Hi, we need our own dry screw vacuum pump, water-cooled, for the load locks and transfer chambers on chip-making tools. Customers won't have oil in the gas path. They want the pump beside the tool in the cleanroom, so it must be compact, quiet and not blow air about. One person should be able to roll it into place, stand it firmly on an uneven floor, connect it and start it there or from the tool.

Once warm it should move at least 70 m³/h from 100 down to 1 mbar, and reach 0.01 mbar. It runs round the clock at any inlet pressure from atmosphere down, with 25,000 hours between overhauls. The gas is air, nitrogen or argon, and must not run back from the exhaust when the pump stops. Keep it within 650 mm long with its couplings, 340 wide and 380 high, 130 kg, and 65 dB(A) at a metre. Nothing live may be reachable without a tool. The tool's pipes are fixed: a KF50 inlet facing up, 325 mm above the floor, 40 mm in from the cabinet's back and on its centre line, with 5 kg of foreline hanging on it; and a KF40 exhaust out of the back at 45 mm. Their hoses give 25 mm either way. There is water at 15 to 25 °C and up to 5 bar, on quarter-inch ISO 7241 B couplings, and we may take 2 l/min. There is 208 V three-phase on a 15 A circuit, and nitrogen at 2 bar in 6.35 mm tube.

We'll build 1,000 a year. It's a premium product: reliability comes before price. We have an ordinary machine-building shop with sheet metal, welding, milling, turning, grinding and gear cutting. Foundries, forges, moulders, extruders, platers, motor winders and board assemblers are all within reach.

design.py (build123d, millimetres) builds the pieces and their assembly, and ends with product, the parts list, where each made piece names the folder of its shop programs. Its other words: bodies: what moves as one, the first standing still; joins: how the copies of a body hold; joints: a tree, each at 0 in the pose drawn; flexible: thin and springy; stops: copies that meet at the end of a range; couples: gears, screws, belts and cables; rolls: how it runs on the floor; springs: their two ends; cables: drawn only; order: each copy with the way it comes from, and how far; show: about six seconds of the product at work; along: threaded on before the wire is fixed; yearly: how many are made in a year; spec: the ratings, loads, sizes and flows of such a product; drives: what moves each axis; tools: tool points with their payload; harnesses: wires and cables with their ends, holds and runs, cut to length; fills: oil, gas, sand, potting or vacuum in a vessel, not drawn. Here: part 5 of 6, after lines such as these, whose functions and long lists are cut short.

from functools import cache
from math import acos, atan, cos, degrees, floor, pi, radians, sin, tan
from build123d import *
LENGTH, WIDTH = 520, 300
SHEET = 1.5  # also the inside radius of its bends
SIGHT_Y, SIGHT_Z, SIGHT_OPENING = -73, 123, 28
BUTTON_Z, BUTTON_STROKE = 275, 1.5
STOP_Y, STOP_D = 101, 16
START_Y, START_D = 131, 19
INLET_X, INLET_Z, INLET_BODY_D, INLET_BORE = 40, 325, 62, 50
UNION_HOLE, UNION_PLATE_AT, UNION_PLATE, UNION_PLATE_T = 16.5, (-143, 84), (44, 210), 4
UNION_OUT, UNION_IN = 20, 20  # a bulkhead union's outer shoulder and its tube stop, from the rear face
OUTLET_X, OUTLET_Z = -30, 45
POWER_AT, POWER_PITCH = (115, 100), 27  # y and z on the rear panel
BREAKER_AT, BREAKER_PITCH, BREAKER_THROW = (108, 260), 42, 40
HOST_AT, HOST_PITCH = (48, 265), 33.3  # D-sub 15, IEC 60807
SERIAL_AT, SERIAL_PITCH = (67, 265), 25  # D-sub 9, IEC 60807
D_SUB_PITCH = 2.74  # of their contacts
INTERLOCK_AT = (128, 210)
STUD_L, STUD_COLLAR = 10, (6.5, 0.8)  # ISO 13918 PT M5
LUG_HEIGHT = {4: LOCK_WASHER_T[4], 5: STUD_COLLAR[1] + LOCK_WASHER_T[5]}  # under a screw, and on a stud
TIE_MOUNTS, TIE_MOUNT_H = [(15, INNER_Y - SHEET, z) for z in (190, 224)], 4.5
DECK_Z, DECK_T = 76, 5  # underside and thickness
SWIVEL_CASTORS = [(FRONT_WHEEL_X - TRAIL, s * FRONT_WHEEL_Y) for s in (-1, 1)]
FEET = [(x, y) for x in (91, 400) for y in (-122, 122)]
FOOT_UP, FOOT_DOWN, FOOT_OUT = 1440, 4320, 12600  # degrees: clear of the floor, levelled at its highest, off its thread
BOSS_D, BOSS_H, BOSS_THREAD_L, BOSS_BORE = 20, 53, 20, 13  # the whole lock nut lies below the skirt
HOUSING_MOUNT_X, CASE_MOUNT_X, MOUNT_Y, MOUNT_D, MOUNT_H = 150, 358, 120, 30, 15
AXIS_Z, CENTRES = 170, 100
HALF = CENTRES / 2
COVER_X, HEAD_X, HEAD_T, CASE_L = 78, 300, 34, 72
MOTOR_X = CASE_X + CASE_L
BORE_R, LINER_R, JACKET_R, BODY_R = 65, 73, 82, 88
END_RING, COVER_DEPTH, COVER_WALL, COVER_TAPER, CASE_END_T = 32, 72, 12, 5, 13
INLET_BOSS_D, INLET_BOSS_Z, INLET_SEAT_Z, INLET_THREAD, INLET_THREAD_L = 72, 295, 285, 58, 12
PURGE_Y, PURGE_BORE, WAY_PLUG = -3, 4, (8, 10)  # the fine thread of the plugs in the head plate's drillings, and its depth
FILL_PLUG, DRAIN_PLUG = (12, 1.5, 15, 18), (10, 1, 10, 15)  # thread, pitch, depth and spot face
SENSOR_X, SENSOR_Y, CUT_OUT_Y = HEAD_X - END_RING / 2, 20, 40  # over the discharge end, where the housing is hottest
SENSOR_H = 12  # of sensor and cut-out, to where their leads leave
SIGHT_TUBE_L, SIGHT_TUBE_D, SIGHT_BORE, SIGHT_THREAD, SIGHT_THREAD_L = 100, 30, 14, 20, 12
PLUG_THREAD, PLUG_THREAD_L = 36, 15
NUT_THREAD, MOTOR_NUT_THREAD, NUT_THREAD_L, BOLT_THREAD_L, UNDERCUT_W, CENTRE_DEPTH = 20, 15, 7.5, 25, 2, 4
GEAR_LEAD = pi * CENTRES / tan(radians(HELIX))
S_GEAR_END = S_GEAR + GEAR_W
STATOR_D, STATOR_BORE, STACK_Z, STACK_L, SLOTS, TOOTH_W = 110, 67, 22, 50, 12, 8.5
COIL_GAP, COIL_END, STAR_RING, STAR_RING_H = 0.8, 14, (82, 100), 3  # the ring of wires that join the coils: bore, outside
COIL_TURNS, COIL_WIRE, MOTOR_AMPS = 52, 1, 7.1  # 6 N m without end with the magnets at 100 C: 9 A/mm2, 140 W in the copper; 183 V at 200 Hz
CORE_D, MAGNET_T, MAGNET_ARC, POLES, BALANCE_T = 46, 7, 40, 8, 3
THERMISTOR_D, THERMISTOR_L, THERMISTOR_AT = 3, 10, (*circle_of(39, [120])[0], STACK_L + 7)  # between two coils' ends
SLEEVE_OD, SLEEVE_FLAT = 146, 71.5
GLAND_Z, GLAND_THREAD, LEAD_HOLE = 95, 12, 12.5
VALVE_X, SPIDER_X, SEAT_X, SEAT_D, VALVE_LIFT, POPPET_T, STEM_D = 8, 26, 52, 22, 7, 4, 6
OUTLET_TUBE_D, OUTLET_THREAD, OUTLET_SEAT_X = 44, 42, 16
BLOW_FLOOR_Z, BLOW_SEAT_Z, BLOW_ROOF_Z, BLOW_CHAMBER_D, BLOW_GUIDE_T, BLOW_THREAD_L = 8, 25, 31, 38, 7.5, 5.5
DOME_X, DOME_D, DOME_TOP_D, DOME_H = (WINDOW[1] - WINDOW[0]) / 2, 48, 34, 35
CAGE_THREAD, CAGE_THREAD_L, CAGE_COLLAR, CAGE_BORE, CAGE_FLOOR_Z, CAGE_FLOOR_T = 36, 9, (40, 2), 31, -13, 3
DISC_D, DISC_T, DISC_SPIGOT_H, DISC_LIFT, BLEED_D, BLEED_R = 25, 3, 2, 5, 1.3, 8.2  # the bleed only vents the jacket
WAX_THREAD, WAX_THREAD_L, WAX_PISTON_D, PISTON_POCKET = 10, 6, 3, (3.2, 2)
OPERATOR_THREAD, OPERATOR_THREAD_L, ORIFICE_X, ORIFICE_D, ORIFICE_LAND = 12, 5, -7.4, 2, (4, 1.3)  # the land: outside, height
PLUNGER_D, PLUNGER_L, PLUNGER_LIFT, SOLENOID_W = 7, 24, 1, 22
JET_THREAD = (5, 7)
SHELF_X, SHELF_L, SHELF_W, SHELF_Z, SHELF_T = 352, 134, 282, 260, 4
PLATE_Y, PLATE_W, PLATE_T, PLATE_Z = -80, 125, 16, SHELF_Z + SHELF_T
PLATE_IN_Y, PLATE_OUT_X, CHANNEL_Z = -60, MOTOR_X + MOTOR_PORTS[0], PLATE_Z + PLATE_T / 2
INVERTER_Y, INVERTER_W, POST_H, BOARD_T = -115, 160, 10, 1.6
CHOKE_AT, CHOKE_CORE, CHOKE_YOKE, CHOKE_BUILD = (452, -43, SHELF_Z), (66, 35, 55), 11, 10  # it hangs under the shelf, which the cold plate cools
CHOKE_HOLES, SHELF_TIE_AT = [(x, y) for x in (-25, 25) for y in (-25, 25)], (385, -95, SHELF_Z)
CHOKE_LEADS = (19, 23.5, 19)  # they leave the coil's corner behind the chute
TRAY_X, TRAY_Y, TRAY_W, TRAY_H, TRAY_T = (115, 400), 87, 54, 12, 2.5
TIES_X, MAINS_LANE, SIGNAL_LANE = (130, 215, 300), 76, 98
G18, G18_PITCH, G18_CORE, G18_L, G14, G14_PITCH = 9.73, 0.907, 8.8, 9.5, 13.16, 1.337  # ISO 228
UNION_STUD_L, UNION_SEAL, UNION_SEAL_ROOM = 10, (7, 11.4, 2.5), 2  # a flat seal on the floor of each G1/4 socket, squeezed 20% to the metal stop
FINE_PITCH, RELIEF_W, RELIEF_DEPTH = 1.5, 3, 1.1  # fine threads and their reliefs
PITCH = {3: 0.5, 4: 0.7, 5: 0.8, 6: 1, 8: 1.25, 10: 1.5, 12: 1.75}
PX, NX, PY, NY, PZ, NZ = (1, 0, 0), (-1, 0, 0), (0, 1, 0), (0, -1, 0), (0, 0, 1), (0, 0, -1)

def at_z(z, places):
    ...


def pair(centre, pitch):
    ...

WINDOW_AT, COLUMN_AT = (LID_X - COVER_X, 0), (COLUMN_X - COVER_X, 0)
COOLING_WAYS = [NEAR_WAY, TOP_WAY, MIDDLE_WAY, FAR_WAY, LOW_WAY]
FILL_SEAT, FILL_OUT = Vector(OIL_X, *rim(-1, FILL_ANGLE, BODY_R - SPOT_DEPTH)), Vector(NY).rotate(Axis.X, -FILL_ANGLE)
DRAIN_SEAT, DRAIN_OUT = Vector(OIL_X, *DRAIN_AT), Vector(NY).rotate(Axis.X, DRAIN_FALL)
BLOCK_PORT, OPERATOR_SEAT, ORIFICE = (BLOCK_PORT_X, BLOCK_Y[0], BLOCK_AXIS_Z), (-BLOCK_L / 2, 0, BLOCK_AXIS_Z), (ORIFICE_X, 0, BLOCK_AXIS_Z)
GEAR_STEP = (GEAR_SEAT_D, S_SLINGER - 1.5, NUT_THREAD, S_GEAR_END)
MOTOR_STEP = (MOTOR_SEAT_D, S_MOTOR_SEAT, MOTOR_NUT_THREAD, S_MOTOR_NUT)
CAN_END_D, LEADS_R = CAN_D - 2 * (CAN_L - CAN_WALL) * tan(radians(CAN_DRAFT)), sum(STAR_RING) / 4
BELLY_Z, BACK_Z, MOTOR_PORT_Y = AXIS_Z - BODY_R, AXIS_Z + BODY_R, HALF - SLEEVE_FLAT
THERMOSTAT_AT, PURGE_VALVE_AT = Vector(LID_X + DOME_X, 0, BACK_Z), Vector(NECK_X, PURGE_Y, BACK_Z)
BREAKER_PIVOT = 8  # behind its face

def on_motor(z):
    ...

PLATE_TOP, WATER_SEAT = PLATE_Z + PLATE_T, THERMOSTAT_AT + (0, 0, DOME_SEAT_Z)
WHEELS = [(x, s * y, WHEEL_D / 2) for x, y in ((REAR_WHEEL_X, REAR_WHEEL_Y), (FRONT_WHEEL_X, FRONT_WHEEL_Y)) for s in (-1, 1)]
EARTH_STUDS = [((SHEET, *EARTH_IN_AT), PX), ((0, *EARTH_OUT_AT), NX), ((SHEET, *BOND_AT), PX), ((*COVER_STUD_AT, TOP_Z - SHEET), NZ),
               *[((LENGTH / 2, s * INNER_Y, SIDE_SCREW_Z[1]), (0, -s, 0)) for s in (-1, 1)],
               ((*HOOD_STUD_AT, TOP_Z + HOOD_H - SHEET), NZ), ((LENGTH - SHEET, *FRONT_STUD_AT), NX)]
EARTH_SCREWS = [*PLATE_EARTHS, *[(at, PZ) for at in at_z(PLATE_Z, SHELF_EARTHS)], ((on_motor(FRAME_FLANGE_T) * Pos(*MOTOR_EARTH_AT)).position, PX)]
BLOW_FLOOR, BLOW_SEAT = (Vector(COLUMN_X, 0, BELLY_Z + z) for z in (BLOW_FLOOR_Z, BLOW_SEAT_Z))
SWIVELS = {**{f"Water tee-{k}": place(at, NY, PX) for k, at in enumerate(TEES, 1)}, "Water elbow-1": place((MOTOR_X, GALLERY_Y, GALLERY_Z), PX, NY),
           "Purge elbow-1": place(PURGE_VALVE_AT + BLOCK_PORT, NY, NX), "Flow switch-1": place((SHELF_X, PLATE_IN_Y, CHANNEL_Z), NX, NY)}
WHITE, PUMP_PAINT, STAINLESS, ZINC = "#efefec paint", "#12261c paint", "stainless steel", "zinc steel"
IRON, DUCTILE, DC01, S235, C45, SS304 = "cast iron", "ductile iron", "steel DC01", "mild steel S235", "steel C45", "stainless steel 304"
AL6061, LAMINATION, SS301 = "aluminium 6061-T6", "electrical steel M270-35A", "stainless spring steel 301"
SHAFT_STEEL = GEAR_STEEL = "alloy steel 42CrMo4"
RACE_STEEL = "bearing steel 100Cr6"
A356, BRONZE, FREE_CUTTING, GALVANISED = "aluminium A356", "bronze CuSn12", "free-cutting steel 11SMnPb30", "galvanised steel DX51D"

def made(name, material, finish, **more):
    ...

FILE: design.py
def unit(name, finish, material, grams, *threads):
    return {"bought": name, "finish": finish, "material": material, "grams": grams, **({"threads": list(threads)} if threads else {})}


def standard(name, **more):
    return {"bought": name, **more}


def o_ring(size):
    return {"bought": f"ORING {size}", "material": "rubber FKM"}


def male(d, pitch, z0, z1, at=(0, 0)):
    return {"male": True, "d": d, "pitch": pitch, "from": [*at, z0], "to": [*at, z1]}


def female(*thread):
    return {**male(*thread), "male": False}


def copies(name, last, first=1):
    return [f"{name}-{k}" for k in range(first, last + 1)]


def put(names, way=None, travel=30, **more):
    return {"put": [names] if isinstance(names, str) else names, **({"from": list(way), "travel": travel} if way else {}), **more}


def group(name, *steps):
    return {"group": name, "steps": list(steps)}


def joint(name, kind, on, at, axis, **more):
    return {"name": name, "type": kind, "on": on, "moves": name, "at": list(at), "axis": list(axis), **more}


def earth_screws(way, *numbers, travel=30):
    return [put([f"{name}-{k}" for k in numbers], way, travel) for name in ("Earth screw washer", "Earth screw")]


def earth_studs(numbers):
    """The nuts are only run on here, and are tightened on the leads' lugs later"""
    return [put(f"Earth {name}-{k}", EARTH_STUDS[k - 1][1]) for name in ("stud", "lock washer", "nut") for k in numbers]


def cartridge(k, shaft_name):
    """A shaft in its support, with bearings and seals."""
    return [
        group(f"shaft {k}", put(shaft_name), put([f"Locating bearing inner-{k}", f"Locating bearing outer-{k}"], PX, 180)),
        group(f"seal {k}", put(f"Labyrinth ring-{k}"), put(f"Lip seal-{k}", PX)),
        group(f"cartridge {k}", put(f"Bearing support-{k}"), put(f"Support plug-{k}", NX), put(f"Support O-ring-{k}", in_place="opened"),
              put(f"@shaft {k}", PX, 220), put(f"Wave spring-{k}", NX, 110), put([f"Nose bearing inner-{k}", f"Nose bearing outer-{k}"], NX, 110),
              put(f"@seal {k}", NX, 90), put(f"Seal sleeve-{k}", NX, 95)),
    ]


def swivel(name, way):
    """An adjustable fitting gets its O-ring, and is screwed in, turned to its pipe and locked."""
    k = [*SWIVELS].index(name) + 1
    return [group(f"fitting {k}", put(name), put(f"Port O-ring-{k}", in_place="opened")), put(f"@fitting {k}", way)]


def soft_pipe(name, run, inserts):
    """A pipe with a support sleeve in each end."""
    ways = [(Vector(tip) - Vector(corner)).normalized() for tip, corner in (run[:2], run[:-3:-1])]
    return group(f"{name.lower()} pipe", put(f"{name} pipe-1"), *[put(insert, [*way]) for insert, way in zip(inserts, ways)])


G18_STUD = male(G18, G18_PITCH, 0, -7)
G14_SOCKET = female(G14, G14_PITCH, 0, 12)
PLUG_SOCKET = female(PLUG_THREAD, 1.5, 0, PLUG_THREAD_L)
UNION_THREADS = male(16, 1.5, SHEET + UNION_PLATE_T, -UNION_OUT), male(G14, G14_PITCH, -UNION_OUT, -UNION_OUT - UNION_STUD_L)
FOOT = "levelling foot M12x70, 38 with rubber pad"
RIGID, SWIVEL = "rigid castor 63x24, 76 high, 80 kg", "swivel castor 63x24, 76 high, 80 kg"
NOSE = "deep groove ball bearing 6005-2Z, 25x47x12, clearance C3, rings stabilised to 200 C, PFPE grease"
THRUST = "angular contact ball bearing 7205 BE, matched pair back to back, 25x52x30, clearance CB"
BREAKER = "circuit breaker switch, 3-pole, 250 V 10 A"
STOP, START = "push button switch 16 mm, NC, red lamp 24 V", "push button switch 19 mm, NO, white lamp 24 V"
CHOKE = "DC link choke 6 mH 8 A, EI 66, loss 3 W, with leads"  # with 940 uF the link rings at 67 Hz, well under twice the mains frequency
WAX = "thermostatic wax element M10x1, stroke 5 from 45 to 55 C"
OPERATOR = "solenoid valve operator 24 V 2 W, M12x1, normally closed by its spring, FKM seals, with leads"
BUTTONS = (("stop button", "Stop", STOP_Y), ("start button", "Start", START_Y))
SHAFTS = ((1, "Drive shaft-1"), (2, "Driven shaft-1"))
TURNING = ("Rotor plug", "Rotor bolt", "Clamp washer", "Rotor key", "Rotor shim", "Seal sleeve", "Nose bearing inner",
           "Locating bearing inner", "Gear spacer", "Gear key", "Shaft nut")

# ---- Wiring


def end(on, by, at, out, **more):
    return {"on": on, "by": by, "at": at, "out": out, **more}


def socket(board, reference, **more):
    return {"board": f"{board} board-1", "ref": reference, **more}


def earth_lug(kind, k, way):
    seats, d = {"stud": (EARTH_STUDS, 5), "screw": (EARTH_SCREWS, 4)}[kind]
    at, out = seats[k - 1]
    return end(f"Earth {kind}-{k}", f"ring M{d}", [*Vector(at) + Vector(out) * LUG_HEIGHT[d]], way, row=out)


def earth_lead(name, after, first, second, *run):
    return {"name": f"{name} earth", "after": after, "ends": {"drive": earth_lug(*first), "part": earth_lug(*second)},
            "runs": [["drive", *run, "part"]], "wires": wires("drive", "part", MAINS_WIRE, 0, EARTH)}


def square_of_pins(x, centre, pitch, names):
    return {name: [x, centre[0] + u * pitch / 2, centre[1] + v * pitch / 2] for name, (u, v) in zip(names, ((-1, -1), (1, -1), (-1, 1), (1, 1)))}


def tray_ties(lane, bundle):
    return {f"t{k}": {"tie": "Cable tray-1", "at": [x, lane, PLATE_Z + TRAY_T + bundle / 2], "along": PX} for k, x in enumerate(TIES_X, 1)}


def panel_tie(k, bundle, along):
    x, y, z = TIE_MOUNTS[k - 1]
    return {"tie": f"Tie mount-{k}", "at": [x, y - TIE_MOUNT_H - bundle / 2, z], "along": along}


def wires(start, finish, size, amps, *cores):
    """Each core is "net pin pin colour"."""
    return [[net, f"{start}.{a}", f"{finish}.{b}", f"{size} {colour}", amps] for net, a, b, colour in map(str.split, cores)]


MAINS_WIRE, MOTOR_WIRE, SIGNAL_WIRE, SENSOR_WIRE, EARTH = "1.5 mm2", "1 mm2 silicone", "AWG24", "AWG24 PTFE", "PE 1 1 green-yellow"
TAB_X, GLAND_AT, LUG_X = 44, (MOTOR_X + GLAND_Z, HALF, AXIS_Z + SLEEVE_FLAT + 11), LENGTH - 24
TIE_RUN = ["t1", 86, "t2", 86, "t3"]

HARNESSES = [
    {"name": "Mains", "after": "Jack post-4",
     "ends": {"inlet": end("Power inlet-1", "screw", (14, *POWER_AT), PX, pins=square_of_pins(14, POWER_AT, 8.5, ("1", "2", "3", "PE"))),
              "breaker": end("Main breaker-1", "flag 6.3", (TAB_X, BREAKER_AT[0], BREAKER_AT[1] - 1), NZ, row=PY, pitch=19),
              "earth": earth_lug("stud", 1, NZ)},
     "holds": {"side": panel_tie(1, 6.2, PZ)},
     "runs": [{"via": ["inlet", 115, [36, 128, 120], [28, 139, 160], "side", 90, [38, 130, 218], "breaker"], "cover": "ties"},
              ["inlet", 57, [28, 126, 106], "earth"]],
     "wires": wires("inlet", "breaker", MAINS_WIRE, 6, "L1 1 1 brown", "L2 2 2 black", "L3 3 3 grey")
     + wires("inlet", "earth", MAINS_WIRE, 0, "PE PE 1 green-yellow")},
    {"name": "Feed", "after": "Rear panel screw-2",
     "ends": {"breaker": end("Main breaker-1", "spade 6.3", (TAB_X, BREAKER_AT[0], BREAKER_AT[1] + 17), PX, row=PY, pitch=19),
              "drive": socket("Inverter", "J1"),
              "stud": earth_lug("stud", 3, PZ), "plate": earth_lug("screw", 1, PY)},
     "holds": {**tray_ties(MAINS_LANE, 8.5), "side": panel_tie(2, 3, PX)},
     "runs": [["breaker", 90, [90, 95, 284], "t1"], {"via": TIE_RUN, "cover": "sleeve"}, ["t3", 95, [325, 35, 285], "drive"],
              ["stud", 57, [5, 142, 205], "side", 150, [60, 125, 245], [95, 92, 272], "t1"], ["t3", 75, "plate"]],
     "wires": wires("breaker", "drive", MAINS_WIRE, 6, "LINE1 1 1 brown", "LINE2 2 2 black", "LINE3 3 3 grey") + wires("stud", "plate", MAINS_WIRE, 0, EARTH)},
    {"name": "Motor", "after": "Shelf screw-4",  # its leads are potted in, and come with the motor; only their far ends are fitted here
     "ends": {"winding": end("Stator winding-1", "lead", (MOTOR_X + STACK_Z + STACK_L + COIL_END, HALF, AXIS_Z + LEADS_R), PX),
              "thermistor": end("Winding thermistor-1", "lead", [*(on_motor(STACK_Z + THERMISTOR_L) * Pos(THERMISTOR_AT)).position], PX),
              "drive": socket("Inverter", "J2"), "sense": socket("Inverter", "J4", fitted_in_place=True)},
     "holds": {"gland": {"by": "Motor gland-1", "at": GLAND_AT, "along": PZ}, "fork": {"at": [503, 10, 284], "along": NY}},
     "runs": [["winding", 47, "gland"], ["thermistor", 65, "gland"], {"via": ["gland", 58, "fork"], "cover": "sleeve"},
              ["fork", 70, "drive"], ["fork", 55, "sense"]],
     "wires": wires("winding", "drive", MOTOR_WIRE, MOTOR_AMPS, "MOTOR_U 1 1 brown", "MOTOR_V 2 2 black", "MOTOR_W 3 3 grey")
     + wires("thermistor", "sense", SENSOR_WIRE, 0.001, "WINDING 1 1 white", "GND 2 2 blue")},
    {"name": "Choke", "after": "Board screw-8",
     "ends": {"coil": end("Link choke coil-1", "lead", [*Vector(CHOKE_AT) - CHOKE_LEADS], NX, row=PZ, pitch=6),
              "drive": socket("Inverter", "J6")},
     "holds": {"tie": {"tie": "Tie mount-3", "at": [*Vector(SHELF_TIE_AT) - (0, 0, TIE_MOUNT_H + 3)], "along": PX}},
     "runs": [{"via": ["coil", 70, "tie", 105, [330, -95, 274], "drive"], "cover": "sleeve"}],
     "wires": wires("coil", "drive", MAINS_WIRE, 6.6, "DC_RAW 1 1 red", "DC_CHOKED 2 2 black")},
    earth_lead("Motor", "Shelf screw-4", ("screw", 2, PY), ("screw", 8, PZ), 150, [484, 85, 250]),
    # The leads to the covers hang free, so that a cover draws off far enough to reach its nut
    earth_lead("Cover", "Bracket screw-2", ("screw", 3, NX), ("stud", 4, NX), 135, [300, -119, 263], [265, -114, 277], [285, -110, 293]),
    *[earth_lead(f"{name} side", "Bracket screw-2", ("screw", k, NX), ("stud", k + 1, NX), 150, [290, s * 133, 253], [234, s * 134, 261])
      for name, k, s in (("Near", 4, -1), ("Far", 5, 1))],
    earth_lead("Hood", "Bracket screw-2", ("screw", 6, NX), ("stud", 7, NX), 150, [400, 128, 280], [368, 112, 308], [385, 97, 330]),
    earth_lead("Front", "Bracket screw-2", ("screw", 7, PX), ("stud", 8, NY), 65, [513, -113, 268]),
    {"name": "Link", "after": "Board screw-8",
     "ends": {"drive": socket("Inverter", "J3", keyed="label"), "control": socket("Control", "J1", keyed="label")},
     "runs": [["drive", 48, "control"]],
     "wires": wires("drive", "control", SIGNAL_WIRE, 0.4, "+24V 1 1 red", "0V>GND 2 2 black")
     + wires("drive", "control", SIGNAL_WIRE, 0.01, "+5V 3 3 orange", "TXD 4 4 white", "RXD 5 5 grey", "ENABLE 6 6 violet")},
    {"name": "Signals", "after": "Rear panel screw-2",
     "ends": {"host": end("Host socket-1", "solder", (SHEET + 10, *HOST_AT), PX, row=PZ, pitch=D_SUB_PITCH),
              "serial": end("Serial socket-1", "solder", (SHEET + 10, *SERIAL_AT), PX, row=PZ, pitch=D_SUB_PITCH),
              "interlock": end("Interlock socket-1", "lead", (13, *INTERLOCK_AT), PX, row=PY, pitch=3.5),
              "j3": socket("Control", "J3"), "j4": socket("Control", "J4"), "j5": socket("Control", "J5", keyed="red housing")},
     "holds": tray_ties(SIGNAL_LANE, 7.5),
     "runs": [{"via": ["host", 140, [65, 58, 268], "t1"], "cover": "grey braid"}, {"via": ["serial", 130, [65, 72, 266], "t1"], "cover": "twisted"},
              {"via": ["interlock", 150, [50, 138, 215], [90, 122, 255], "t1"], "cover": "twisted"}, {"via": TIE_RUN, "cover": "grey braid"},
              ["t3", 80, "j3"], {"via": ["t3", 90, "j4"], "cover": "twisted"}, {"via": ["t3", 80, "j5"], "cover": "twisted"}],
     "wires": wires("host", "j3", SIGNAL_WIRE, 0.1, "HOST_START 1 1 white", "HOST_IDLE 2 2 brown", "HOST_COMMON 3 3 black", "RUNNING_A 4 4 grey",
                    "RUNNING_B 5 5 pink", "READY_A 6 6 blue", "READY_B 7 7 violet")
     + wires("serial", "j4", SIGNAL_WIRE, 0.05, "BUS_A 5 1 yellow", "BUS_B 9 2 brown", "GND 1 3 grey")  # the pins of two-wire Modbus
     + wires("interlock", "j5", SIGNAL_WIRE, 0.01, "COOL 1 1 yellow", "LOOP 2 2 orange")},
    {"name": "Flow switch", "after": "Board screw-8",
     "ends": {"switch": end("Flow switch-1", "lead", (SHELF_X - 14, PLATE_IN_Y + 10, CHANNEL_Z + 8), PY), "control": socket("Control", "J6")},
     "runs": [{"via": ["switch", 135, [342, 30, 282], "control"], "cover": "twisted"}],
     "wires": wires("switch", "control", SIGNAL_WIRE, 0.002, "CONTACTS 1 1 brown", "FLOW 2 2 blue")},
    {"name": "Housing sensor", "after": "Shelf screw-4",
     "ends": {"sensor": end("Temperature sensor-1", "lead", (SENSOR_X, SENSOR_Y, BACK_Z + SENSOR_H), PZ),
              "cutout": end("Thermal cut-out-1", "lead", (SENSOR_X, CUT_OUT_Y, BACK_Z + SENSOR_H), PZ), "control": socket("Control", "J7")},
     "holds": {"fork": {"at": [315, 48, 288], "along": PX}},
     "runs": [{"via": ["sensor", 50, "fork"], "cover": "twisted"}, {"via": ["cutout", 41, "fork"], "cover": "twisted"},
              {"via": ["fork", 85, "control"], "cover": "grey sleeve"}],
     "wires": wires("sensor", "control", SENSOR_WIRE, 0.001, "GND 1 1 white", "PT1000 2 2 red")
     + wires("cutout", "control", SENSOR_WIRE, 0.012, "CONTACTS 1 4 brown", "COOL 2 5 yellow")},
    {"name": "Purge valve", "after": "Shelf screw-4",
     "ends": {"coil": end("Purge solenoid-1", "lead", [*PURGE_VALVE_AT + OPERATOR_SEAT + (-10, SOLENOID_W / 2)], PY),
              "control": socket("Control", "J9")},
     "runs": [{"via": ["coil", 145, [305, 30, 292], [360, 49, 304], "control"], "cover": "twisted"}],
     "wires": wires("coil", "control", SIGNAL_WIRE, 0.085, "+24V 1 1 red", "PURGE 2 2 black")},
    {"name": "Buttons", "after": "Bracket screw-2",
     "ends": {"control": socket("Control", "J2"),
              **{piece: end(f"{piece} switch-1", "solder", (LUG_X, y, BUTTON_Z), NX, pins=square_of_pins(LUG_X, (y, BUTTON_Z), 6, "1234")) for _, piece, y in BUTTONS}},
     "runs": [["control", 65, "Stop"], ["control", 80, "Start"]],
     "wires": wires("control", "Stop", SIGNAL_WIRE, 0.02, "LOOP 1 1 orange", "ENABLE 2 2 violet", "+24V 3 3 red", "STOP_LAMP 4 4 grey")
     + wires("control", "Start", SIGNAL_WIRE, 0.02, "CONTACTS 5 1 brown", "START 6 2 white", "+24V 7 3 red", "START_LAMP 8 4 blue")},
]

product = {
    "name": "Dry screw vacuum pump",
    "yearly": 1000,
    "pieces": {
        # Chassis; the screws of castors, mounts and pillars are set with thread locker
        **made("Base", S235, "dark grey paint"),
        **made("Foot boss", S235, "dark grey paint", threads=[female(12, PITCH[12], 0, BOSS_THREAD_L)]),
        "Levelling foot": unit(FOOT, STAINLESS, SS304, 125, male(12, PITCH[12], 10, 80)),
        "Foot pad": unit(FOOT, "black rubber", "rubber NBR", 3),
        "Foot lock nut": standard("ISO4035 M12"),
        "Rigid castor fork": unit(RIGID, ZINC, DC01, 115),
        "Rear wheel": unit(RIGID, "black plastic", "PA6", 85),
        "Swivel castor plate": unit(SWIVEL, ZINC, DC01, 90),
        "Swivel castor fork": unit(SWIVEL, ZINC, DC01, 90),
        "Front wheel": unit(SWIVEL, "black plastic", "PA6", 85),
        "Castor screw": standard("ISO7380 M5x8"),
        "Rubber mount": unit("vibration mount 30x15, M8 stud and M8 socket", "black rubber", "rubber NR", 40,
                             male(8, PITCH[8], MOUNT_H, MOUNT_H + 12), female(8, PITCH[8], 0, 8)),
        "Mount screw": standard("ISO4762 M8x12"),
        # Pump body; the castings are painted outside only. All screws and plugs on it, and on its shafts, are set with thread locker
        **made("Inlet cover", IRON, PUMP_PAINT,
               threads=[female(INLET_THREAD, 1.5, INLET_SEAT_Z - AXIS_Z, INLET_SEAT_Z - AXIS_Z - INLET_THREAD_L - 3, (INLET_X - COVER_X, 0))]),
        **made("Housing", IRON, PUMP_PAINT, threads=[female(OUTLET_THREAD, FINE_PITCH, -BODY_R, BLOW_THREAD_L - BODY_R, COLUMN_AT)]),
        **made("Head plate", IRON, PUMP_PAINT),
        **made("Gear case", IRON, PUMP_PAINT, threads=[{"male": False, "d": 20, "pitch": 1.5, "from": [CASE_L, SIGHT_Y, SIGHT_Z - AXIS_Z],
                                                        "to": [CASE_L - CASE_END_T, SIGHT_Y, SIGHT_Z - AXIS_Z]}]),
        "Body O-ring": unit("O-ring 200x3 FKM", "black rubber", "rubber FKM", 8),
        "Inlet cover bolt": standard("ISO4762 M8x35"),
        "Gear case bolt": standard("ISO4762 M8x70"),
        "Head plate screw": standard("ISO4762 M6x35"),
        "Dowel": standard("ISO2338 8x50"),
        "Purge plug": unit("pipe plug DIN 906 M8x1, coated with sealant", ZINC, C45, 2.5, male(WAY_PLUG[0], 1, 0, -8)),
        "Cooling plug": unit("pipe plug DIN 906 M8x1, stainless, coated with sealant", STAINLESS, SS304, 2.5, male(WAY_PLUG[0], 1, 0, -8)),
        **made("Upper jacket cover", SS304, STAINLESS, threads=[female(CAGE_THREAD, FINE_PITCH, 0, CAGE_THREAD_L + 2, (DOME_X, 0))]),
        **made("Lower jacket cover", SS304, STAINLESS),
        "Jacket cover O-ring": unit("O-ring 62x3 EPDM", "black rubber", "rubber EPDM", 2),
        "Jacket cover screw": standard("ISO4762 M5x16"),
        "Gallery O-ring": o_ring("8x2"),
        "Temperature sensor": unit("temperature sensor Pt1000, screw-in M8, with lead", STAINLESS, SS304, 15, male(8, PITCH[8], 0, -12)),
        "Thermal cut-out": unit("bimetal thermal cut-out, opens at 100 C, 24 V 1 A, M4 stud, with leads", "brass", "brass CW617N", 11,
                                male(4, PITCH[4], 0, -6)),
        **made("Sight tube", AL6061, "black anodised aluminium", threads=[male(20, 1.5, -3, -12), female(20, 1.5, SIGHT_TUBE_L, SIGHT_TUBE_L - 12)]),
        "Sight tube O-ring": o_ring("22x2"),
        "Oil sight glass": unit("oil level sight glass M20x1.5", "#35523f plastic", "PA6", 8, male(20, 1.5, 0, -9)),
        "Oil fill plug": unit("screw plug DIN 908 M12x1.5 with FKM seal", ZINC, C45, 14, male(*FILL_PLUG[:2], 0, -12)),
        "Oil drain plug": unit("screw plug DIN 908 M10x1 with FKM seal", ZINC, C45, 7, male(*DRAIN_PLUG[:2], 0, -8)),
        "Water drain plug": unit("screw plug DIN 908 G1/8 with FKM seal", STAINLESS, SS304, 7, male(G18, G18_PITCH, 0, -8)),
        "Lifting eye": unit("lifting eye bolt DIN 580 M10, 230 kg", ZINC, S235, 110, male(10, PITCH[10], 0, -17)),
        **made("Inlet flange", SS304, STAINLESS, threads=[male(INLET_THREAD, 1.5, INLET_Z - INLET_SEAT_Z + 3, INLET_Z - INLET_SEAT_Z + INLET_THREAD_L)]),
        "Inlet O-ring": o_ring("58x2.5"),
        **made("Inlet screen", SS304, STAINLESS),
        # Water and purge valves
        **made("Thermostat cage", BRONZE, "bronze", threads=[male(CAGE_THREAD, FINE_PITCH, RELIEF_W, CAGE_THREAD_L)]),
        **made("Thermostat spring", SS304, STAINLESS),
        **made("Thermostat disc", BRONZE, "bronze"),
        "Wax element": unit(WAX, "brass", "brass CW617N", 14, male(WAX_THREAD, 1, 0, -WAX_THREAD_L)),  # its cup backs off the piston as it warms
        "Wax element piston": unit(WAX, STAINLESS, SS304, 1),
        **made("Purge valve block", AL6061, "anodised aluminium"),
        "Purge valve O-ring": o_ring("8x2"),
        "Purge jet": unit("screw-in gas jet M5, orifice 0.5", "brass", "brass C360", 0.5, male(JET_THREAD[0], PITCH[5], 0, -5)),  # 5 l/min at 2 bar
        "Purge solenoid": unit(OPERATOR, "black plastic", "PBT-GF30 V0", 70, male(OPERATOR_THREAD, 1, 0, -OPERATOR_THREAD_L)),
        "Purge plunger": unit(OPERATOR, STAINLESS, "stainless steel 430", 7),
        "Purge valve screw": standard("ISO4762 M4x35"),
        # Screws, shafts and gears
        **made("Drive rotor", DUCTILE, "nickel", threads=[PLUG_SOCKET]),
        **made("Driven rotor", DUCTILE, "nickel", threads=[PLUG_SOCKET]),
        **made("Drive shaft", SHAFT_STEEL, "steel", threads=[male(d, 1, nut, nut + NUT_THREAD_L) for *_, d, nut in (GEAR_STEP, MOTOR_STEP)]),
        **made("Driven shaft", SHAFT_STEEL, "steel", threads=[male(NUT_THREAD, 1, S_GEAR_END, S_GEAR_END + NUT_THREAD_L)]),
        "Rotor plug": unit("screw plug DIN 908 M36x1.5 with FKM seal", STAINLESS, SS304, 150, male(PLUG_THREAD, 1.5, 0, -14)),
        "Rotor bolt": standard("ISO4762 M10x30"),
        **made("Clamp washer", C45, "steel"),
        "Rotor key": unit("parallel key DIN 6885 A 8x7x40", "steel", C45, 17),
        **made("Rotor shim", SS301, STAINLESS),
        **made("Seal sleeve", RACE_STEEL, "steel"),
        **made("Bearing support", DUCTILE, "steel"),
        "Support O-ring": o_ring("57x2"),
        "Support plug": standard("ISO4026 M3x4"),
        **made("Labyrinth ring", BRONZE, "bronze"),
        "Lip seal": unit("rotary shaft seal 32x42x7, FKM with PTFE lip", "black rubber", "rubber FKM", 8),
        "Nose bearing inner": unit(NOSE, "steel", RACE_STEEL, 25),
        "Nose bearing outer": unit(NOSE, "steel", RACE_STEEL, 55),
        "Wave spring": {**unit("bearing preload wave spring for bore 47, 5 free, 130 N at 3", STAINLESS, SS301, 2), "flexible": True},
        "Locating bearing inner": unit(THRUST, "steel", RACE_STEEL, 80),
        "Locating bearing outer": unit(THRUST, "steel", RACE_STEEL, 180),
        **made("Bearing retainer", S235, "steel"),
        "Support screw": standard("ISO4762 M6x25"),
        **made("Gear spacer", C45, "steel"),
        **made("Oil slinger", DC01, "steel"),
        "Gear key": unit("parallel key DIN 6885 A 6x6x20", "steel", C45, 5),
        **made("Drive gear", GEAR_STEEL, "steel"),
        **made("Gear hub", C45, "steel"),
        **made("Driven gear", GEAR_STEEL, "steel"),
        "Timing screw": standard("ISO4762 M6x25"),
        "Shaft nut": unit("lock nut KM4 M20x1", "steel", C45, 19, female(NUT_THREAD, 1, 0, 6)),  # set with thread locker too
        # Motor
        **made("Motor spacer", C45, "steel"),
        **made("Balance plate", SS304, STAINLESS),
        "Motor key": unit("parallel key DIN 6885 A 5x5x40", "steel", C45, 8),
        "Motor nut": unit("lock nut KM2 M15x1", "steel", C45, 10, female(MOTOR_NUT_THREAD, 1, 0, 5)),
        **made("Motor rotor core", LAMINATION, "steel"),
        "Magnet": unit("arc magnet NdFeB 42SH, R30 x R23 x 49, 40 degrees", "nickel", "NdFeB", 48),
        **made("Magnet sleeve", SS304, STAINLESS),
        **made("Motor frame", A356, "nickel"),
        **made("Stator core", LAMINATION, "steel"),
        **made("Coil former", "PBT-GF30 V0", "white plastic"),
        **made("Slot liner", "aramid paper", "#e8dcb5 plastic"),
        **made("Slot wedge", "aramid paper", "#e8dcb5 plastic"),
        **made("Stator winding", "copper winding", "copper"),
        "Winding thermistor": unit("NTC thermistor 10k, epoxy-coated for windings, 3x10, with leads", "black plastic", "cast epoxy", 0.15),
        **made("Stator potting", "cast epoxy", "black plastic"),
        **made("Motor can", "PPS-GF40", "#6b5a3e plastic"),
        "Can O-ring": o_ring("78x3"),
        **made("Motor jacket", SS304, STAINLESS),
        "Motor jacket O-ring": o_ring("128x2.5"),
        "Motor jacket step O-ring": o_ring("125x2.5"),
        **made("Motor cover", S235, PUMP_PAINT),
        "Motor cover screw": standard("ISO7380 M4x10"),
        "Motor bolt": standard("ISO4762 M6x20"),
        "Motor gland": standard("GLAND M12"),
        # Exhaust; the outlet flange is set with thread locker, and turned with a strap wrench
        **made("Outlet flange", SS304, STAINLESS, threads=[male(OUTLET_THREAD, 1.5, OUTLET_SEAT_X - OUTLET_X + 3, SPIDER_X - OUTLET_X)]),
        "Outlet O-ring": o_ring("41x2"),
        **made("Valve body", SS304, STAINLESS, threads=[female(OUTLET_THREAD, 1.5, OUTLET_SEAT_X - VALVE_X, SPIDER_X + 3 - VALVE_X)]),
        **made("Valve poppet", BRONZE, "bronze"),
        "Poppet O-ring": o_ring("19x3"),
        **made("Valve spring", SS304, STAINLESS),
        **made("Silencer shell", SS304, STAINLESS),
        **made("Silencer bellows", SS304, STAINLESS),
        **made("Silencer header", SS304, STAINLESS),
        **made("Silencer core", SS304, STAINLESS),
        **made("Silencer baffle", SS304, STAINLESS),
        **made("Silencer cap", SS304, STAINLESS),
        **made("Silencer neck", SS304, STAINLESS),
        **made("Silencer hanger", SS304, STAINLESS),
        **made("Hanger bush", BRONZE, "bronze"),
        "Hanger screw": standard("ISO4762 M6x20"),
        "Neck O-ring": o_ring("26x2"),
        **made("Blow-off guide", SS304, STAINLESS, threads=[male(OUTLET_THREAD, FINE_PITCH, -BLOW_GUIDE_T, BLOW_THREAD_L - BLOW_FLOOR_Z)]),
        **made("Blow-off spring", SS304, STAINLESS),
        **made("Blow-off neck", SS304, STAINLESS),
        "Blow-off O-ring": o_ring("45x2"),
        "Silencer screw": standard("ISO4762 M6x16"),
        # Drive shelf
        **made("Shelf pillar", FREE_CUTTING, ZINC),
        "Pillar screw": standard("ISO4762 M6x16"),
        **made("Drive shelf", S235, ZINC),
        "Shelf screw": standard("ISO7380 M6x12"),
        "Link choke": unit(CHOKE, "steel", LAMINATION, 800),
        "Link choke coil": unit(CHOKE, "#d9b43a plastic", "copper", 200),
        "Choke stud": standard("STUD M4x10"),
        "Choke nut": standard("ISO4032 M4"),
        **made("Drip chute", SS304, STAINLESS),
        "Chute stud": standard("STUD M4x10"),
        "Chute nut": standard("ISO4032 M4"),
        **made("Cable tray", GALVANISED, ZINC),
        "Tray screw": standard("ISO7380 M4x8"),
        **made("Cold plate", AL6061, "nickel"),
        "Earth screw": standard("ISO7380 M4x8", finish=ZINC),
        "Earth screw washer": unit("toothed lock washer DIN 6798 A 4.3", ZINC, "spring steel", 0.14),
        "Cold plate screw": standard("ISO4762 M4x20"),
        "Cold plate plug": unit("screw plug DIN 908 G1/8 with FKM seal", STAINLESS, SS304, 7, male(G18, G18_PITCH, 0, -8)),
        "Power module": unit("three-phase IGBT power module 600 V 20 A, loss 35 W", "black plastic", "epoxy moulding compound", 12),
        "Power module screw": standard("ISO4762 M3x10"),
        "Bridge rectifier": unit("three-phase bridge rectifier 1600 V 35 A, loss 12 W", "black plastic", "epoxy moulding compound", 16),
        "Rectifier screw": standard("ISO7380 M4x12"),
        "Inverter post": unit("hexagon spacer M3x10, male-female", ZINC, C45, 2, male(3, PITCH[3], 0, -6), female(3, PITCH[3], POST_H, 3)),
        **made("Inverter board", "FR4", "green plastic"),
        "Control standoff": standard("STANDOFF M3x20"),
        **made("Control board", "FR4", "green plastic"),
        "Board screw": standard("ISO7380 M3x6"),
        # Water and purge lines; those that bridge the rubber mounts are heat-formed PFA
        "Flow switch": unit("water flow switch 0.5 l/min, reed contact 24 V, adjustable G1/8 stud to tube 8", "brass", "brass CW617N", 150, G18_STUD),
        "Flow regulator": unit("water flow regulator 1.5 l/min within 15%, from 1 bar across it, stem 8 to tube 8", "brass", "brass CW617N", 60),
        "Tube connector": unit("compression fitting, straight, G1/8 to tube 8, with seal", STAINLESS, "stainless steel 316", 23, G18_STUD),
        "Water tee": unit("compression fitting, adjustable run tee, G1/8 to tube 8, branch 6", STAINLESS, "stainless steel 316", 42, G18_STUD),
        "Water elbow": unit("compression fitting, adjustable elbow, G1/8 to tube 8", STAINLESS, "stainless steel 316", 36, G18_STUD),
        "Purge elbow": unit("compression fitting, adjustable elbow, G1/8 to tube 6", STAINLESS, "stainless steel 316", 26, G18_STUD),
        "Port O-ring": o_ring("10x1.5"),
        **made("Supply pipe", "stainless steel 316", STAINLESS),
        **made("Motor pipe", "PFA", "white plastic", flexible=True),
        **made("Gallery pipe", "stainless steel 316", STAINLESS),
        **made("Return pipe", "PFA", "white plastic", flexible=True),
        **made("Bypass pipe", "stainless steel 316", STAINLESS),
        "Bypass clamp": {**unit("screw-on pipe clip for tube 6", "black plastic", "PA6", 0.8), "flexible": True},
        "Bypass clamp screw": standard("ISO7380 M4x8"),
        **made("Purge pipe", "PFA", "white plastic", flexible=True),
        "Water pipe insert": unit("support sleeve for compression fitting, tube 8x1", STAINLESS, "stainless steel 316", 0.7),
        "Purge pipe insert": unit("support sleeve for compression fitting, tube 6x1", STAINLESS, "stainless steel 316", 0.4),
        **made("Splash guard", SS304, STAINLESS),
        "Splash guard screw": standard("ISO7380 M4x6"),
        "Pipe clip": {**unit("twin pipe clip for tubes 8 and 6", "black plastic", "PA6", 1), "flexible": True},
        # Rear panel
        **made("Rear panel", DC01, WHITE),
        "Rear panel screw": standard("ISO7380 M5x8", finish=ZINC),
        **made("Exhaust guard", DC01, WHITE),
        "Exhaust guard nut": standard("CLINCH M5"),
        "Exhaust guard screw": standard("ISO7380 M5x8", finish=ZINC),
        **made("Union plate", S235, ZINC),
        "Water union": unit("compression fitting, bulkhead, G1/4 to tube 8", STAINLESS, "stainless steel 316", 65, *UNION_THREADS),
        "Purge union": unit("compression fitting, bulkhead, G1/4 to tube 6", STAINLESS, "stainless steel 316", 65, *UNION_THREADS),
        "Union nut": standard("ISO4035 M16x1.5"),
        "Union seal": unit("flat seal for G1/4 socket, 11.4x7x2.5, FKM", "black rubber", "rubber FKM", 0.3),
        "Water coupling socket": unit("quick coupling ISO 7241 B 1/4, female half, G1/4", STAINLESS, SS304, 90, G14_SOCKET),
        "Water coupling nipple": unit("quick coupling ISO 7241 B 1/4, male half, G1/4", STAINLESS, SS304, 40, G14_SOCKET),
        "Purge fitting": unit("compression fitting, G1/4 female to tube 6.35", STAINLESS, "stainless steel 316", 50, G14_SOCKET),
        "Power inlet": unit("circular power inlet, flanged, 3 poles and earth, 250 V 16 A", "aluminium", "aluminium A380", 40),
        "Power inlet nut": standard("CLINCH M3"),
        "Power inlet screw": standard("ISO7380 M3x8", finish=ZINC),
        "Main breaker": unit(BREAKER, "black plastic", "PBT-GF30 V0", 180, *[female(3, PITCH[3], 0, -6, p) for p in pair((0, 0), BREAKER_PITCH)]),
        "Breaker handle": unit(BREAKER, "white plastic", "PBT-GF30 V0", 10),
        "Breaker screw": standard("ISO7380 M3x6", finish=ZINC),
        "Host socket": unit("D-sub 15 panel socket", "nickel", DC01, 12, *[female(3, PITCH[3], 0, -4, p) for p in pair((0, 0), HOST_PITCH)]),
        "Serial socket": unit("D-sub 9 panel socket", "nickel", DC01, 9, *[female(3, PITCH[3], 0, -4, p) for p in pair((0, 0), SERIAL_PITCH)]),
        "Jack post": unit("D-sub jack post M3", "nickel", "brass C360", 1, male(3, PITCH[3], 0, -5)),
        "Interlock socket": unit("M12 panel socket, 4 poles, with leads", "nickel", "brass C360", 22, male(16, 1.5, 0, -13)),
        "Interlock socket nut": unit("panel nut M16x1.5", "nickel", "brass C360", 3, female(16, 1.5, 0, 3)),
        "Earth stud": unit("weld stud ISO 13918 PT M5x10", "copper", S235, 1.6, male(5, PITCH[5], STUD_COLLAR[1], STUD_L)),
        "Earth lock washer": unit("toothed lock washer DIN 6798 A 5.3", ZINC, "spring steel", 0.3),
        "Earth nut": standard("ISO4032 M5"),
        "Tie mount": unit("cable tie mount 19x19, self-adhesive", "white plastic", "PA6", 1),
        # Front panel and covers
        **made("Front panel", DC01, WHITE),
        **made("Front bracket", DC01, WHITE),
        "Bracket screw": standard("ISO7380 M5x8"),
        "Stop switch": unit(STOP, "#b5566a plastic", "PC V0", 8, male(STOP_D, 1, 0, -14)),
        "Stop button": unit(STOP, "#f2a0b4 plastic", "PC V0", 1),
        "Stop switch nut": unit("panel nut M16x1", "nickel", "brass C360", 3, female(STOP_D, 1, 0, 3)),
        "Start switch": unit(START, STAINLESS, SS304, 18, male(START_D, 1, 0, -14)),
        "Start button": unit(START, "#d4cfcc plastic", "PC V0", 1),
        "Start switch nut": unit("panel nut M19x1", "nickel", "brass C360", 3, female(START_D, 1, 0, 3)),
        **made("Top cover", DC01, WHITE),
        "Top cover nut": standard("CLINCH M5"),
        "Top cover screw": standard("ISO7380 M5x8", finish=ZINC),
        **made("Hood", DC01, WHITE),
        "Hood nut": standard("CLINCH M4"),
        "Hood screw": standard("ISO7380 M4x8"),
        "Keyhole stud": unit("self-clinching keyhole stud for sheet 1.5", STAINLESS, SS304, 0.5),
        **made("Side panel", DC01, WHITE),
        **made("Side lining", "foam", "#3a3a3c foam"),
        "Side panel nut": standard("CLINCH M5"),
        "Side panel screw": standard("ISO7380 M5x8", finish=ZINC),
    },
    "bodies": {
        "frame": ["Base-1"],
        "drive rotor": ["Drive shaft-1", "Drive rotor-1", "Drive gear-1", "Motor spacer-1", "Motor key-1", "Motor rotor core-1", "Magnet sleeve-1", "Motor nut-1",
                        *copies("Balance plate", 2), *copies("Magnet", POLES), *[f"{name}-1" for name in TURNING]],
        "driven rotor": ["Driven shaft-1", "Driven rotor-1", "Driven gear-1", "Gear hub-1", "Oil slinger-1", *copies("Timing screw", 5),
                         *[f"{name}-2" for name in TURNING]],
        "check valve": ["Valve poppet-1", "Poppet O-ring-1"],
        "blow-off valve": ["Valve poppet-2", "Poppet O-ring-2"],
        "water valve": ["Thermostat disc-1", "Wax element-1"],
        "purge valve": ["Purge plunger-1"],
        **{f"rear wheel {k}": [f"Rear wheel-{k}"] for k in (1, 2)},
        **{f"swivel {k}": [f"Swivel castor fork-{k}"] for k in (1, 2)},
        **{f"front wheel {k}": [f"Front wheel-{k}"] for k in (1, 2)},
        **{f"foot {k}": [f"Levelling foot-{k}", f"Foot pad-{k}"] for k in range(1, 5)},
        **{f"lock nut {k}": [f"Foot lock nut-{k}"] for k in range(1, 5)},
        **{name: [f"{piece} button-1"] for name, piece, _ in BUTTONS},
        "breaker": ["Breaker handle-1"],
    },

    "joints": [
        joint("drive rotor", "hinge", "frame", (HEAD_X, HALF, AXIS_Z), NX),
        joint("driven rotor", "hinge", "frame", (HEAD_X, -HALF, AXIS_Z), NX),
        joint("check valve", "slide", "frame", (SEAT_X, 0, OUTLET_Z), NX, range=[0, VALVE_LIFT], holds_by="load"),
        joint("blow-off valve", "slide", "frame", BLOW_SEAT, NZ, range=[0, VALVE_LIFT], holds_by="load"),
        joint("water valve", "slide", "frame", WATER_SEAT, NZ, range=[0, DISC_LIFT], holds_by="load"),
        joint("purge valve", "slide", "frame", PURGE_VALVE_AT + ORIFICE, NX, range=[0, PLUNGER_LIFT]),
        *[joint(f"rear wheel {k}", "hinge", "frame", at, PY) for k, at in enumerate(WHEELS[:2], 1)],
        *[joint(f"swivel {k}", "hinge", "frame", at, PZ) for k, at in enumerate(at_z(DECK_Z - 8, SWIVEL_CASTORS), 1)],
        *[joint(f"front wheel {k}", "hinge", f"swivel {k}", at, PY) for k, at in enumerate(WHEELS[2:], 1)],
        # Screwed down, the feet lift the pump; it hangs from a hoist when one is taken out
        *[joint(f"foot {k}", "screw", "frame", at, PZ, pitch=PITCH[12], range=[-FOOT_OUT, FOOT_UP], after={f"lock nut {k}": -FOOT_UP}, comes_out=True,
                holds_by=[f"Foot lock nut-{k}", f"Foot boss-{k}"]) for k, at in enumerate(at_z(DECK_Z - BOSS_H, FEET), 1)],
        *[joint(f"lock nut {k}", "screw", f"foot {k}", at, PZ, pitch=PITCH[12], range=[-FOOT_UP, FOOT_DOWN], after={f"foot {k}": -FOOT_DOWN})
          for k, at in enumerate(at_z(DECK_Z - BOSS_H, FEET), 1)],
        # The buttons return by the springs in their switches
        *[joint(name, "slide", "frame", (LENGTH, y, BUTTON_Z), NX, range=[0, BUTTON_STROKE], holds_by="hand") for name, _, y in BUTTONS],
        joint("breaker", "hinge", "frame", (SHEET + BREAKER_PIVOT, *BREAKER_AT), NY, range=[0, BREAKER_THROW], holds_by=["Breaker handle-1", "Main breaker-1"]),
    ],
    "stops": [
        {"joint": "check valve", "at": 0, "between": ["Valve poppet-1", "Valve body-1"]},
        {"joint": "check valve", "at": VALVE_LIFT, "between": ["Valve poppet-1", "Outlet flange-1"]},
        {"joint": "blow-off valve", "at": 0, "between": ["Valve poppet-2", "Housing-1"]},
        {"joint": "blow-off valve", "at": VALVE_LIFT, "between": ["Valve poppet-2", "Blow-off guide-1"]},
        {"joint": "water valve", "at": 0, "between": ["Thermostat disc-1", "Upper jacket cover-1"]},
        {"joint": "purge valve", "at": 0, "between": ["Purge plunger-1", "Purge valve block-1"]},
        {"joint": "purge valve", "at": PLUNGER_LIFT, "between": ["Purge plunger-1", "Purge solenoid-1"]},
        *[{"joint": name, "at": at, "between": [f"{piece} button-1", f"{piece} switch-1"]} for name, piece, _ in BUTTONS for at in (0, BUTTON_STROKE)],
        *[{"joint": "breaker", "at": at, "between": ["Breaker handle-1", "Main breaker-1"]} for at in (0, BREAKER_THROW)],
    ],
    "couples": [{"follows": "driven rotor", "drive": "drive rotor", "ratio": -1, "between": ["Driven gear-1", "Drive gear-1"]}],
    "drives": [
        # Direct. Up to 4.8 N m it runs at 3000 rpm; above that the inverter holds 1.5 kW, down to 2400 rpm at the winding's 6 N m.
        # The worst steady load is 5.1 of gas and 0.5 of friction, so winding, link choke and fuses stay within their ratings at any inlet pressure.
        # Cold screws leak more, and take up to 6.7 at full speed for the few minutes in which they warm
        {"joint": "drive rotor", "by": ["Stator core-1", "Motor rotor core-1"], "rated": 6, "peak": 7.2, "speed": 18000, "brake": False},
        {"joint": "purge valve", "by": ["Purge solenoid-1", "Purge plunger-1"], "rated": 3, "peak": 5, "speed": 100, "brake": False},
    ],
    # The inlet carries the foreline's bellows and valve
    "tools": [{"on": "Inlet flange-1", "at": [INLET_X, 0, INLET_Z], "payload_kg": 5}],
    "springs": [
        {"copy": "Valve spring-1", "from": ["frame", [SPIDER_X, 0, OUTLET_Z]], "to": ["check valve", [SEAT_X - POPPET_T, 0, OUTLET_Z]]},
        {"copy": "Blow-off spring-1", "from": ["frame", [*BLOW_FLOOR]], "to": ["blow-off valve", [*BLOW_SEAT - (0, 0, POPPET_T)]]},
        {"copy": "Thermostat spring-1", "from": ["frame", [*THERMOSTAT_AT + (0, 0, CAGE_FLOOR_Z)]], "to": ["water valve", [*WATER_SEAT - (0, 0, DISC_T)]]},
    ],
    "rolls": {"along": PX, "wheels": [[f"{end.lower()} wheel {k}", f"{end} wheel-{k}"] for end in ("Rear", "Front") for k in (1, 2)]},
    "fills": [{"in": "Gear case-1", "of": "PFPE oil", "litres": 0.14}],
    "joins": [
        *[[boss_name, "Base-1", "weld"] for boss_name in copies("Foot boss", 4)],  # MAG
        ["Front bracket-1", "Front panel-1", "weld"],  # spot
        *[[f"Silencer {name}-1", "Silencer header-1", "weld"] for name in ("cap", "neck", "bellows")],  # TIG, and the bellows by laser
        *[[f"Silencer {name}-1", "Silencer shell-1", "weld"] for name in ("hanger", "bellows")],
        ["Blow-off neck-1", "Silencer shell-1", "weld"],
        *[[f"Silencer {name}-1", "Valve body-1", "weld"] for name in ("core", "shell")],
        *[[baffle, "Silencer core-1", "weld"] for baffle in copies("Silencer baffle", 2)],
        *[[dowel, "Head plate-1", "press"] for dowel in copies("Dowel", 2)],
        *[[f"{name} bearing inner-{k}", shaft_name, "press"] for name in ("Nose", "Locating") for k, shaft_name in SHAFTS],
        *[[f"{name}-{k}", f"Labyrinth ring-{k}", "press"] for name in ("Lip seal", "Bearing support") for k in (1, 2)],
        *[[magnet, name, "glue"] for magnet in copies("Magnet", POLES) for name in ("Motor rotor core-1", "Magnet sleeve-1")],
        *[[mount, "Rear panel-1", "glue"] for mount in copies("Tie mount", 2)],
        *[[f"Side lining-{k}", f"Side panel-{k}", "glue"] for k in (1, 2)],
        *[[clip, f"{name} pipe-1", "clamp"] for clip in copies("Pipe clip", 2) for name in ("Supply", "Purge")],
        ["Bypass clamp-1", "Bypass pipe-1", "clamp"],
        ["Stator core-1", "Motor frame-1", "press"],  # shrunk in, with the frame at 150 C
        # There is no glue but the potting resin, which soaks and bonds the whole stator
        *[[liner, name, "glue"] for liner in copies("Slot liner", SLOTS) for name in ("Stator core-1", "Stator winding-1")],
        *[[f"Slot wedge-{k}", f"Slot liner-{k}", "glue"] for k in range(1, SLOTS + 1)],
        *[["Stator potting-1", name, "glue"]
          for name in ("Motor frame-1", "Stator winding-1", "Winding thermistor-1", "Motor can-1", *copies("Coil former", 2))],
        ["Tie mount-3", "Drive shelf-1", "glue"],
        *[[name, "Inverter board-1", "solder"] for name in ("Power module-1", "Bridge rectifier-1")],
        # These clinch: the sheet flows into an undercut as they are pressed in
        *[[name, "Drive shelf-1", "press"] for name in copies("Control standoff", 4) + copies("Choke stud", 4) + copies("Chute stud", 2)],
        *[[name, "Rear panel-1", "press"] for name in copies("Power inlet nut", 4) + copies("Top cover nut", 2) + copies("Side panel nut", 2) + copies("Exhaust guard nut", 2)],
        *[[name, "Front panel-1", "press"] for name in copies("Side panel nut", 4, 3)],
        *[[name, "Hood-1", "press"] for name in copies("Hood nut", 4)],
        *[[name, "Top cover-1", "press"] for name in copies("Keyhole stud", 2)],
        *[[f"Earth stud-{k}", name, "weld"]  # by capacitor discharge, which leaves the far face unmarked
          for k, name in enumerate((*["Rear panel-1"] * 3, "Top cover-1", *copies("Side panel", 2), "Hood-1", "Front panel-1"), 1)],
        # The fittings' nuts swage ferrules onto the pipes, and the soft pipes onto their inserts; they can be undone
        ["Flow regulator-1", "Flow switch-1", "crimp"],
        *[[f"{name} pipe-1", end, "crimp"] for name, *ends in (
            ("Supply", "Water union-1", "Flow regulator-1"), ("Motor", *copies("Tube connector", 2), *copies("Water pipe insert", 2)),
            ("Gallery", "Water tee-1", "Water elbow-1"), ("Return", "Water tee-2", "Water union-2", *copies("Water pipe insert", 4, 3)),
            ("Bypass", *copies("Water tee", 2)), ("Purge", "Purge union-1", "Purge elbow-1", *copies("Purge pipe insert", 2))) for end in ends],
    ],
    # Supplies
    #   3 x 208 V, 6 A: power inlet, main breaker, inverter board, by the harnesses Mains and Feed
    #   earth: rear panel, then the drive, and from there a lead each to motor, top cover, hood, sides and front; the base through its bare joints
    #   280 V DC, 6.6 A: bridge rectifier, link choke (by Choke), capacitors, power module; 15 V and 3.3 V for their control
    #   24 V DC, 0.4 A, isolated: converter on the inverter board to the control board, by Link; all contacts lie behind a resettable fuse of 50 mA
    # Loads and inputs
    #   motor, 183 V and 5.7 A at full speed, 7.1 A at full torque, and its thermistor: power module, by Motor, through the gland
    #   thermal cut-out, interlock socket and stop button: in series with the power module's enable, by Housing sensor, Signals, Buttons and Link
    #   start button and both lamps: control board, by Buttons
    #   flow switch and housing sensor: control board, by their own leads
    #   purge solenoid, 24 V, 83 mA, open while the pump runs: control board, by Purge valve
    #   host socket (start, idle, running, ready) and RS-485 socket: control board, by Signals
    "cables": [],
    "harnesses": HARNESSES,
    # Base and panels are coated after their last weld, before the next piece goes on. An O-ring that is "opened" is stretched on whole
    "order": [
        put("Base-1"),
        put(copies("Foot boss", 4), NZ, 60),
        *[put([f"Rigid castor fork-{k}", f"Rear wheel-{k}"], NZ, 60) for k in (1, 2)],
        *[put([f"Swivel castor plate-{k}", f"Swivel castor fork-{k}", f"Front wheel-{k}"], NZ, 60) for k in (1, 2)],
        put(copies("Castor screw", 16), NZ, 85),
        # Screws, timed on the head plate
        *[step for k, shaft_name in SHAFTS for step in cartridge(k, shaft_name)],
        group("screws", put("Drive rotor-1"), put("Driven rotor-1", NY, 40)),
        group("magnet rotor", put("Motor rotor core-1"), put(copies("Magnet", POLES), PX, 55), put("Magnet sleeve-1", PX, 55)),
        group("stator", put("Stator core-1"), put(copies("Slot liner", SLOTS), PX, 60), put("Coil former-1", NX), put("Coil former-2", PX),
              put("Stator winding-1", in_place="wound"), put(copies("Slot wedge", SLOTS), PX, 70)),
        group("motor", put("Motor frame-1"), put("@stator", PX, 105), put("Motor can-1", NX, 95),
              put("Winding thermistor-1", PX), put("Stator potting-1", in_place="poured"),
              put(["Motor jacket O-ring-1", "Motor jacket step O-ring-1"], in_place="opened"), put("Motor jacket-1", PX, 100), put("Motor gland-1", PZ),
              put("Motor cover-1", PX), put(copies("Motor cover screw", 4), PX), *swivel("Water tee-1", NY), put("Tube connector-2", NY),
              *earth_screws(PX, 8, travel=100)),
        group("wax element", put(["Wax element-1", "Wax element piston-1"]), put("Thermostat disc-1", NZ)),
        group("water valve", put("Upper jacket cover-1"), put("@wax element", NZ, 40), put("Thermostat spring-1", NZ), put("Thermostat cage-1", NZ)),
        group("purge valve", put("Purge valve block-1"), put("Purge jet-1", NZ), put("Purge valve O-ring-1", NZ), *swivel("Purge elbow-1", NY),
              put(["Purge solenoid-1", "Purge plunger-1"], NX)),
        group("blow-off valve", put("Blow-off guide-1"), put("Blow-off spring-1", PZ), put("Valve poppet-2", PZ, 35),
              put("Poppet O-ring-2", in_place="opened")),
        group("housing", put("Housing-1"), put("Lifting eye-1", PZ), put("@blow-off valve", NZ, 40), put("Water drain plug-1", NY),
              put("Jacket cover O-ring-1", PZ), put("@water valve", PZ), put(copies("Jacket cover screw", 4), PZ, 50),
              put("Jacket cover O-ring-2", NZ), put("Lower jacket cover-1", NZ), put(copies("Jacket cover screw", 8, 5), NZ),
              *swivel("Water tee-2", NY), put("Thermal cut-out-1", PZ), put("Temperature sensor-1", PZ)),
        group("inlet cover", put("Inlet cover-1"), put("Body O-ring-1", PX)),
        group("sight tube", put("Sight tube-1"), put("Sight tube O-ring-1", NX), put("Oil sight glass-1", PX)),
        group("gear case", put("Gear case-1"), put(["Body O-ring-3", "Gallery O-ring-2"], NX),
              put("Can O-ring-1", PX), *swivel("Water elbow-1", PX), put("Oil drain plug-1", [*DRAIN_OUT])),
        group("pump",
              put("Head plate-1"), put("Purge plug-1", NY), put(copies("Dowel", 2), PX, 50),
              *[put(f"Cooling plug-{k}", [*-along]) for k, (_, along, *_) in enumerate(COOLING_WAYS, 1)],  # the plate is then tested at 10 bar
              put("@cartridge 1", PX, 210), put("@cartridge 2", PX, 360),
              put(copies("Bearing retainer", 2), PX, 150), put(copies("Support screw", 8), PX, 170),
              put(copies("Rotor shim", 2), NX, 65), put(copies("Rotor key", 2), NY, 15),
              put("@screws", NX, 175),
              put(copies("Clamp washer", 2), NX, 60), put(copies("Rotor bolt", 2), NX, 85), put(copies("Rotor plug", 2), NX),
              put(copies("Gear spacer", 2), PX, 150), put("Oil slinger-1", PX, 140), put(copies("Gear key", 2), PY, 15),
              put("Gear hub-1", PX, 140), put("Drive gear-1", PX, 140),
              put("Driven gear-1", PX, 130, lead=-GEAR_LEAD, at=[HEAD_X, -HALF, AXIS_Z]),
              put(copies("Shaft nut", 2), PX, 110), put(copies("Timing screw", 5), PX, 135),  # both gears are tight for good before the screws are timed
              put(["Body O-ring-2", "Gallery O-ring-1"], NX, 235), put("@housing", NX, 235), put(copies("Head plate screw", 4), PX, 205),
              put("@inlet cover", NX), put(copies("Inlet cover bolt", 8), NX, 95),
              put("@gear case", PX, 165), put(copies("Gear case bolt", 8), PX, 210),
              put("Motor spacer-1", PX, 115), put("Balance plate-1", PX, 70), put("Motor key-1", PY, 15), put("@magnet rotor", PX, 70),
              put("Balance plate-2", PX), put("Motor nut-1", PX), put("@motor", PX, 90), put(copies("Motor bolt", 4), PX, 125),
              put("@sight tube", PX, 125), put("Oil fill plug-1", [*FILL_OUT]), put(copies("Rubber mount", 4), NZ)),
        put("@pump", PZ, 60),
        put(copies("Mount screw", 4), NZ, 90),
        # Exhaust
        group("check valve", put("Outlet flange-1"), put("Outlet O-ring-1", in_place="opened"), put("Valve spring-1", PX),
              put("Valve poppet-1", PX, 35), put("Poppet O-ring-1", in_place="opened")),
        # The saddles of each half are faced after welding; the bellows is welded in last, with both halves screwed to a flat jig
        group("header", put("Silencer header-1"), put("Silencer cap-1", PX), put("Silencer neck-1", PZ)),
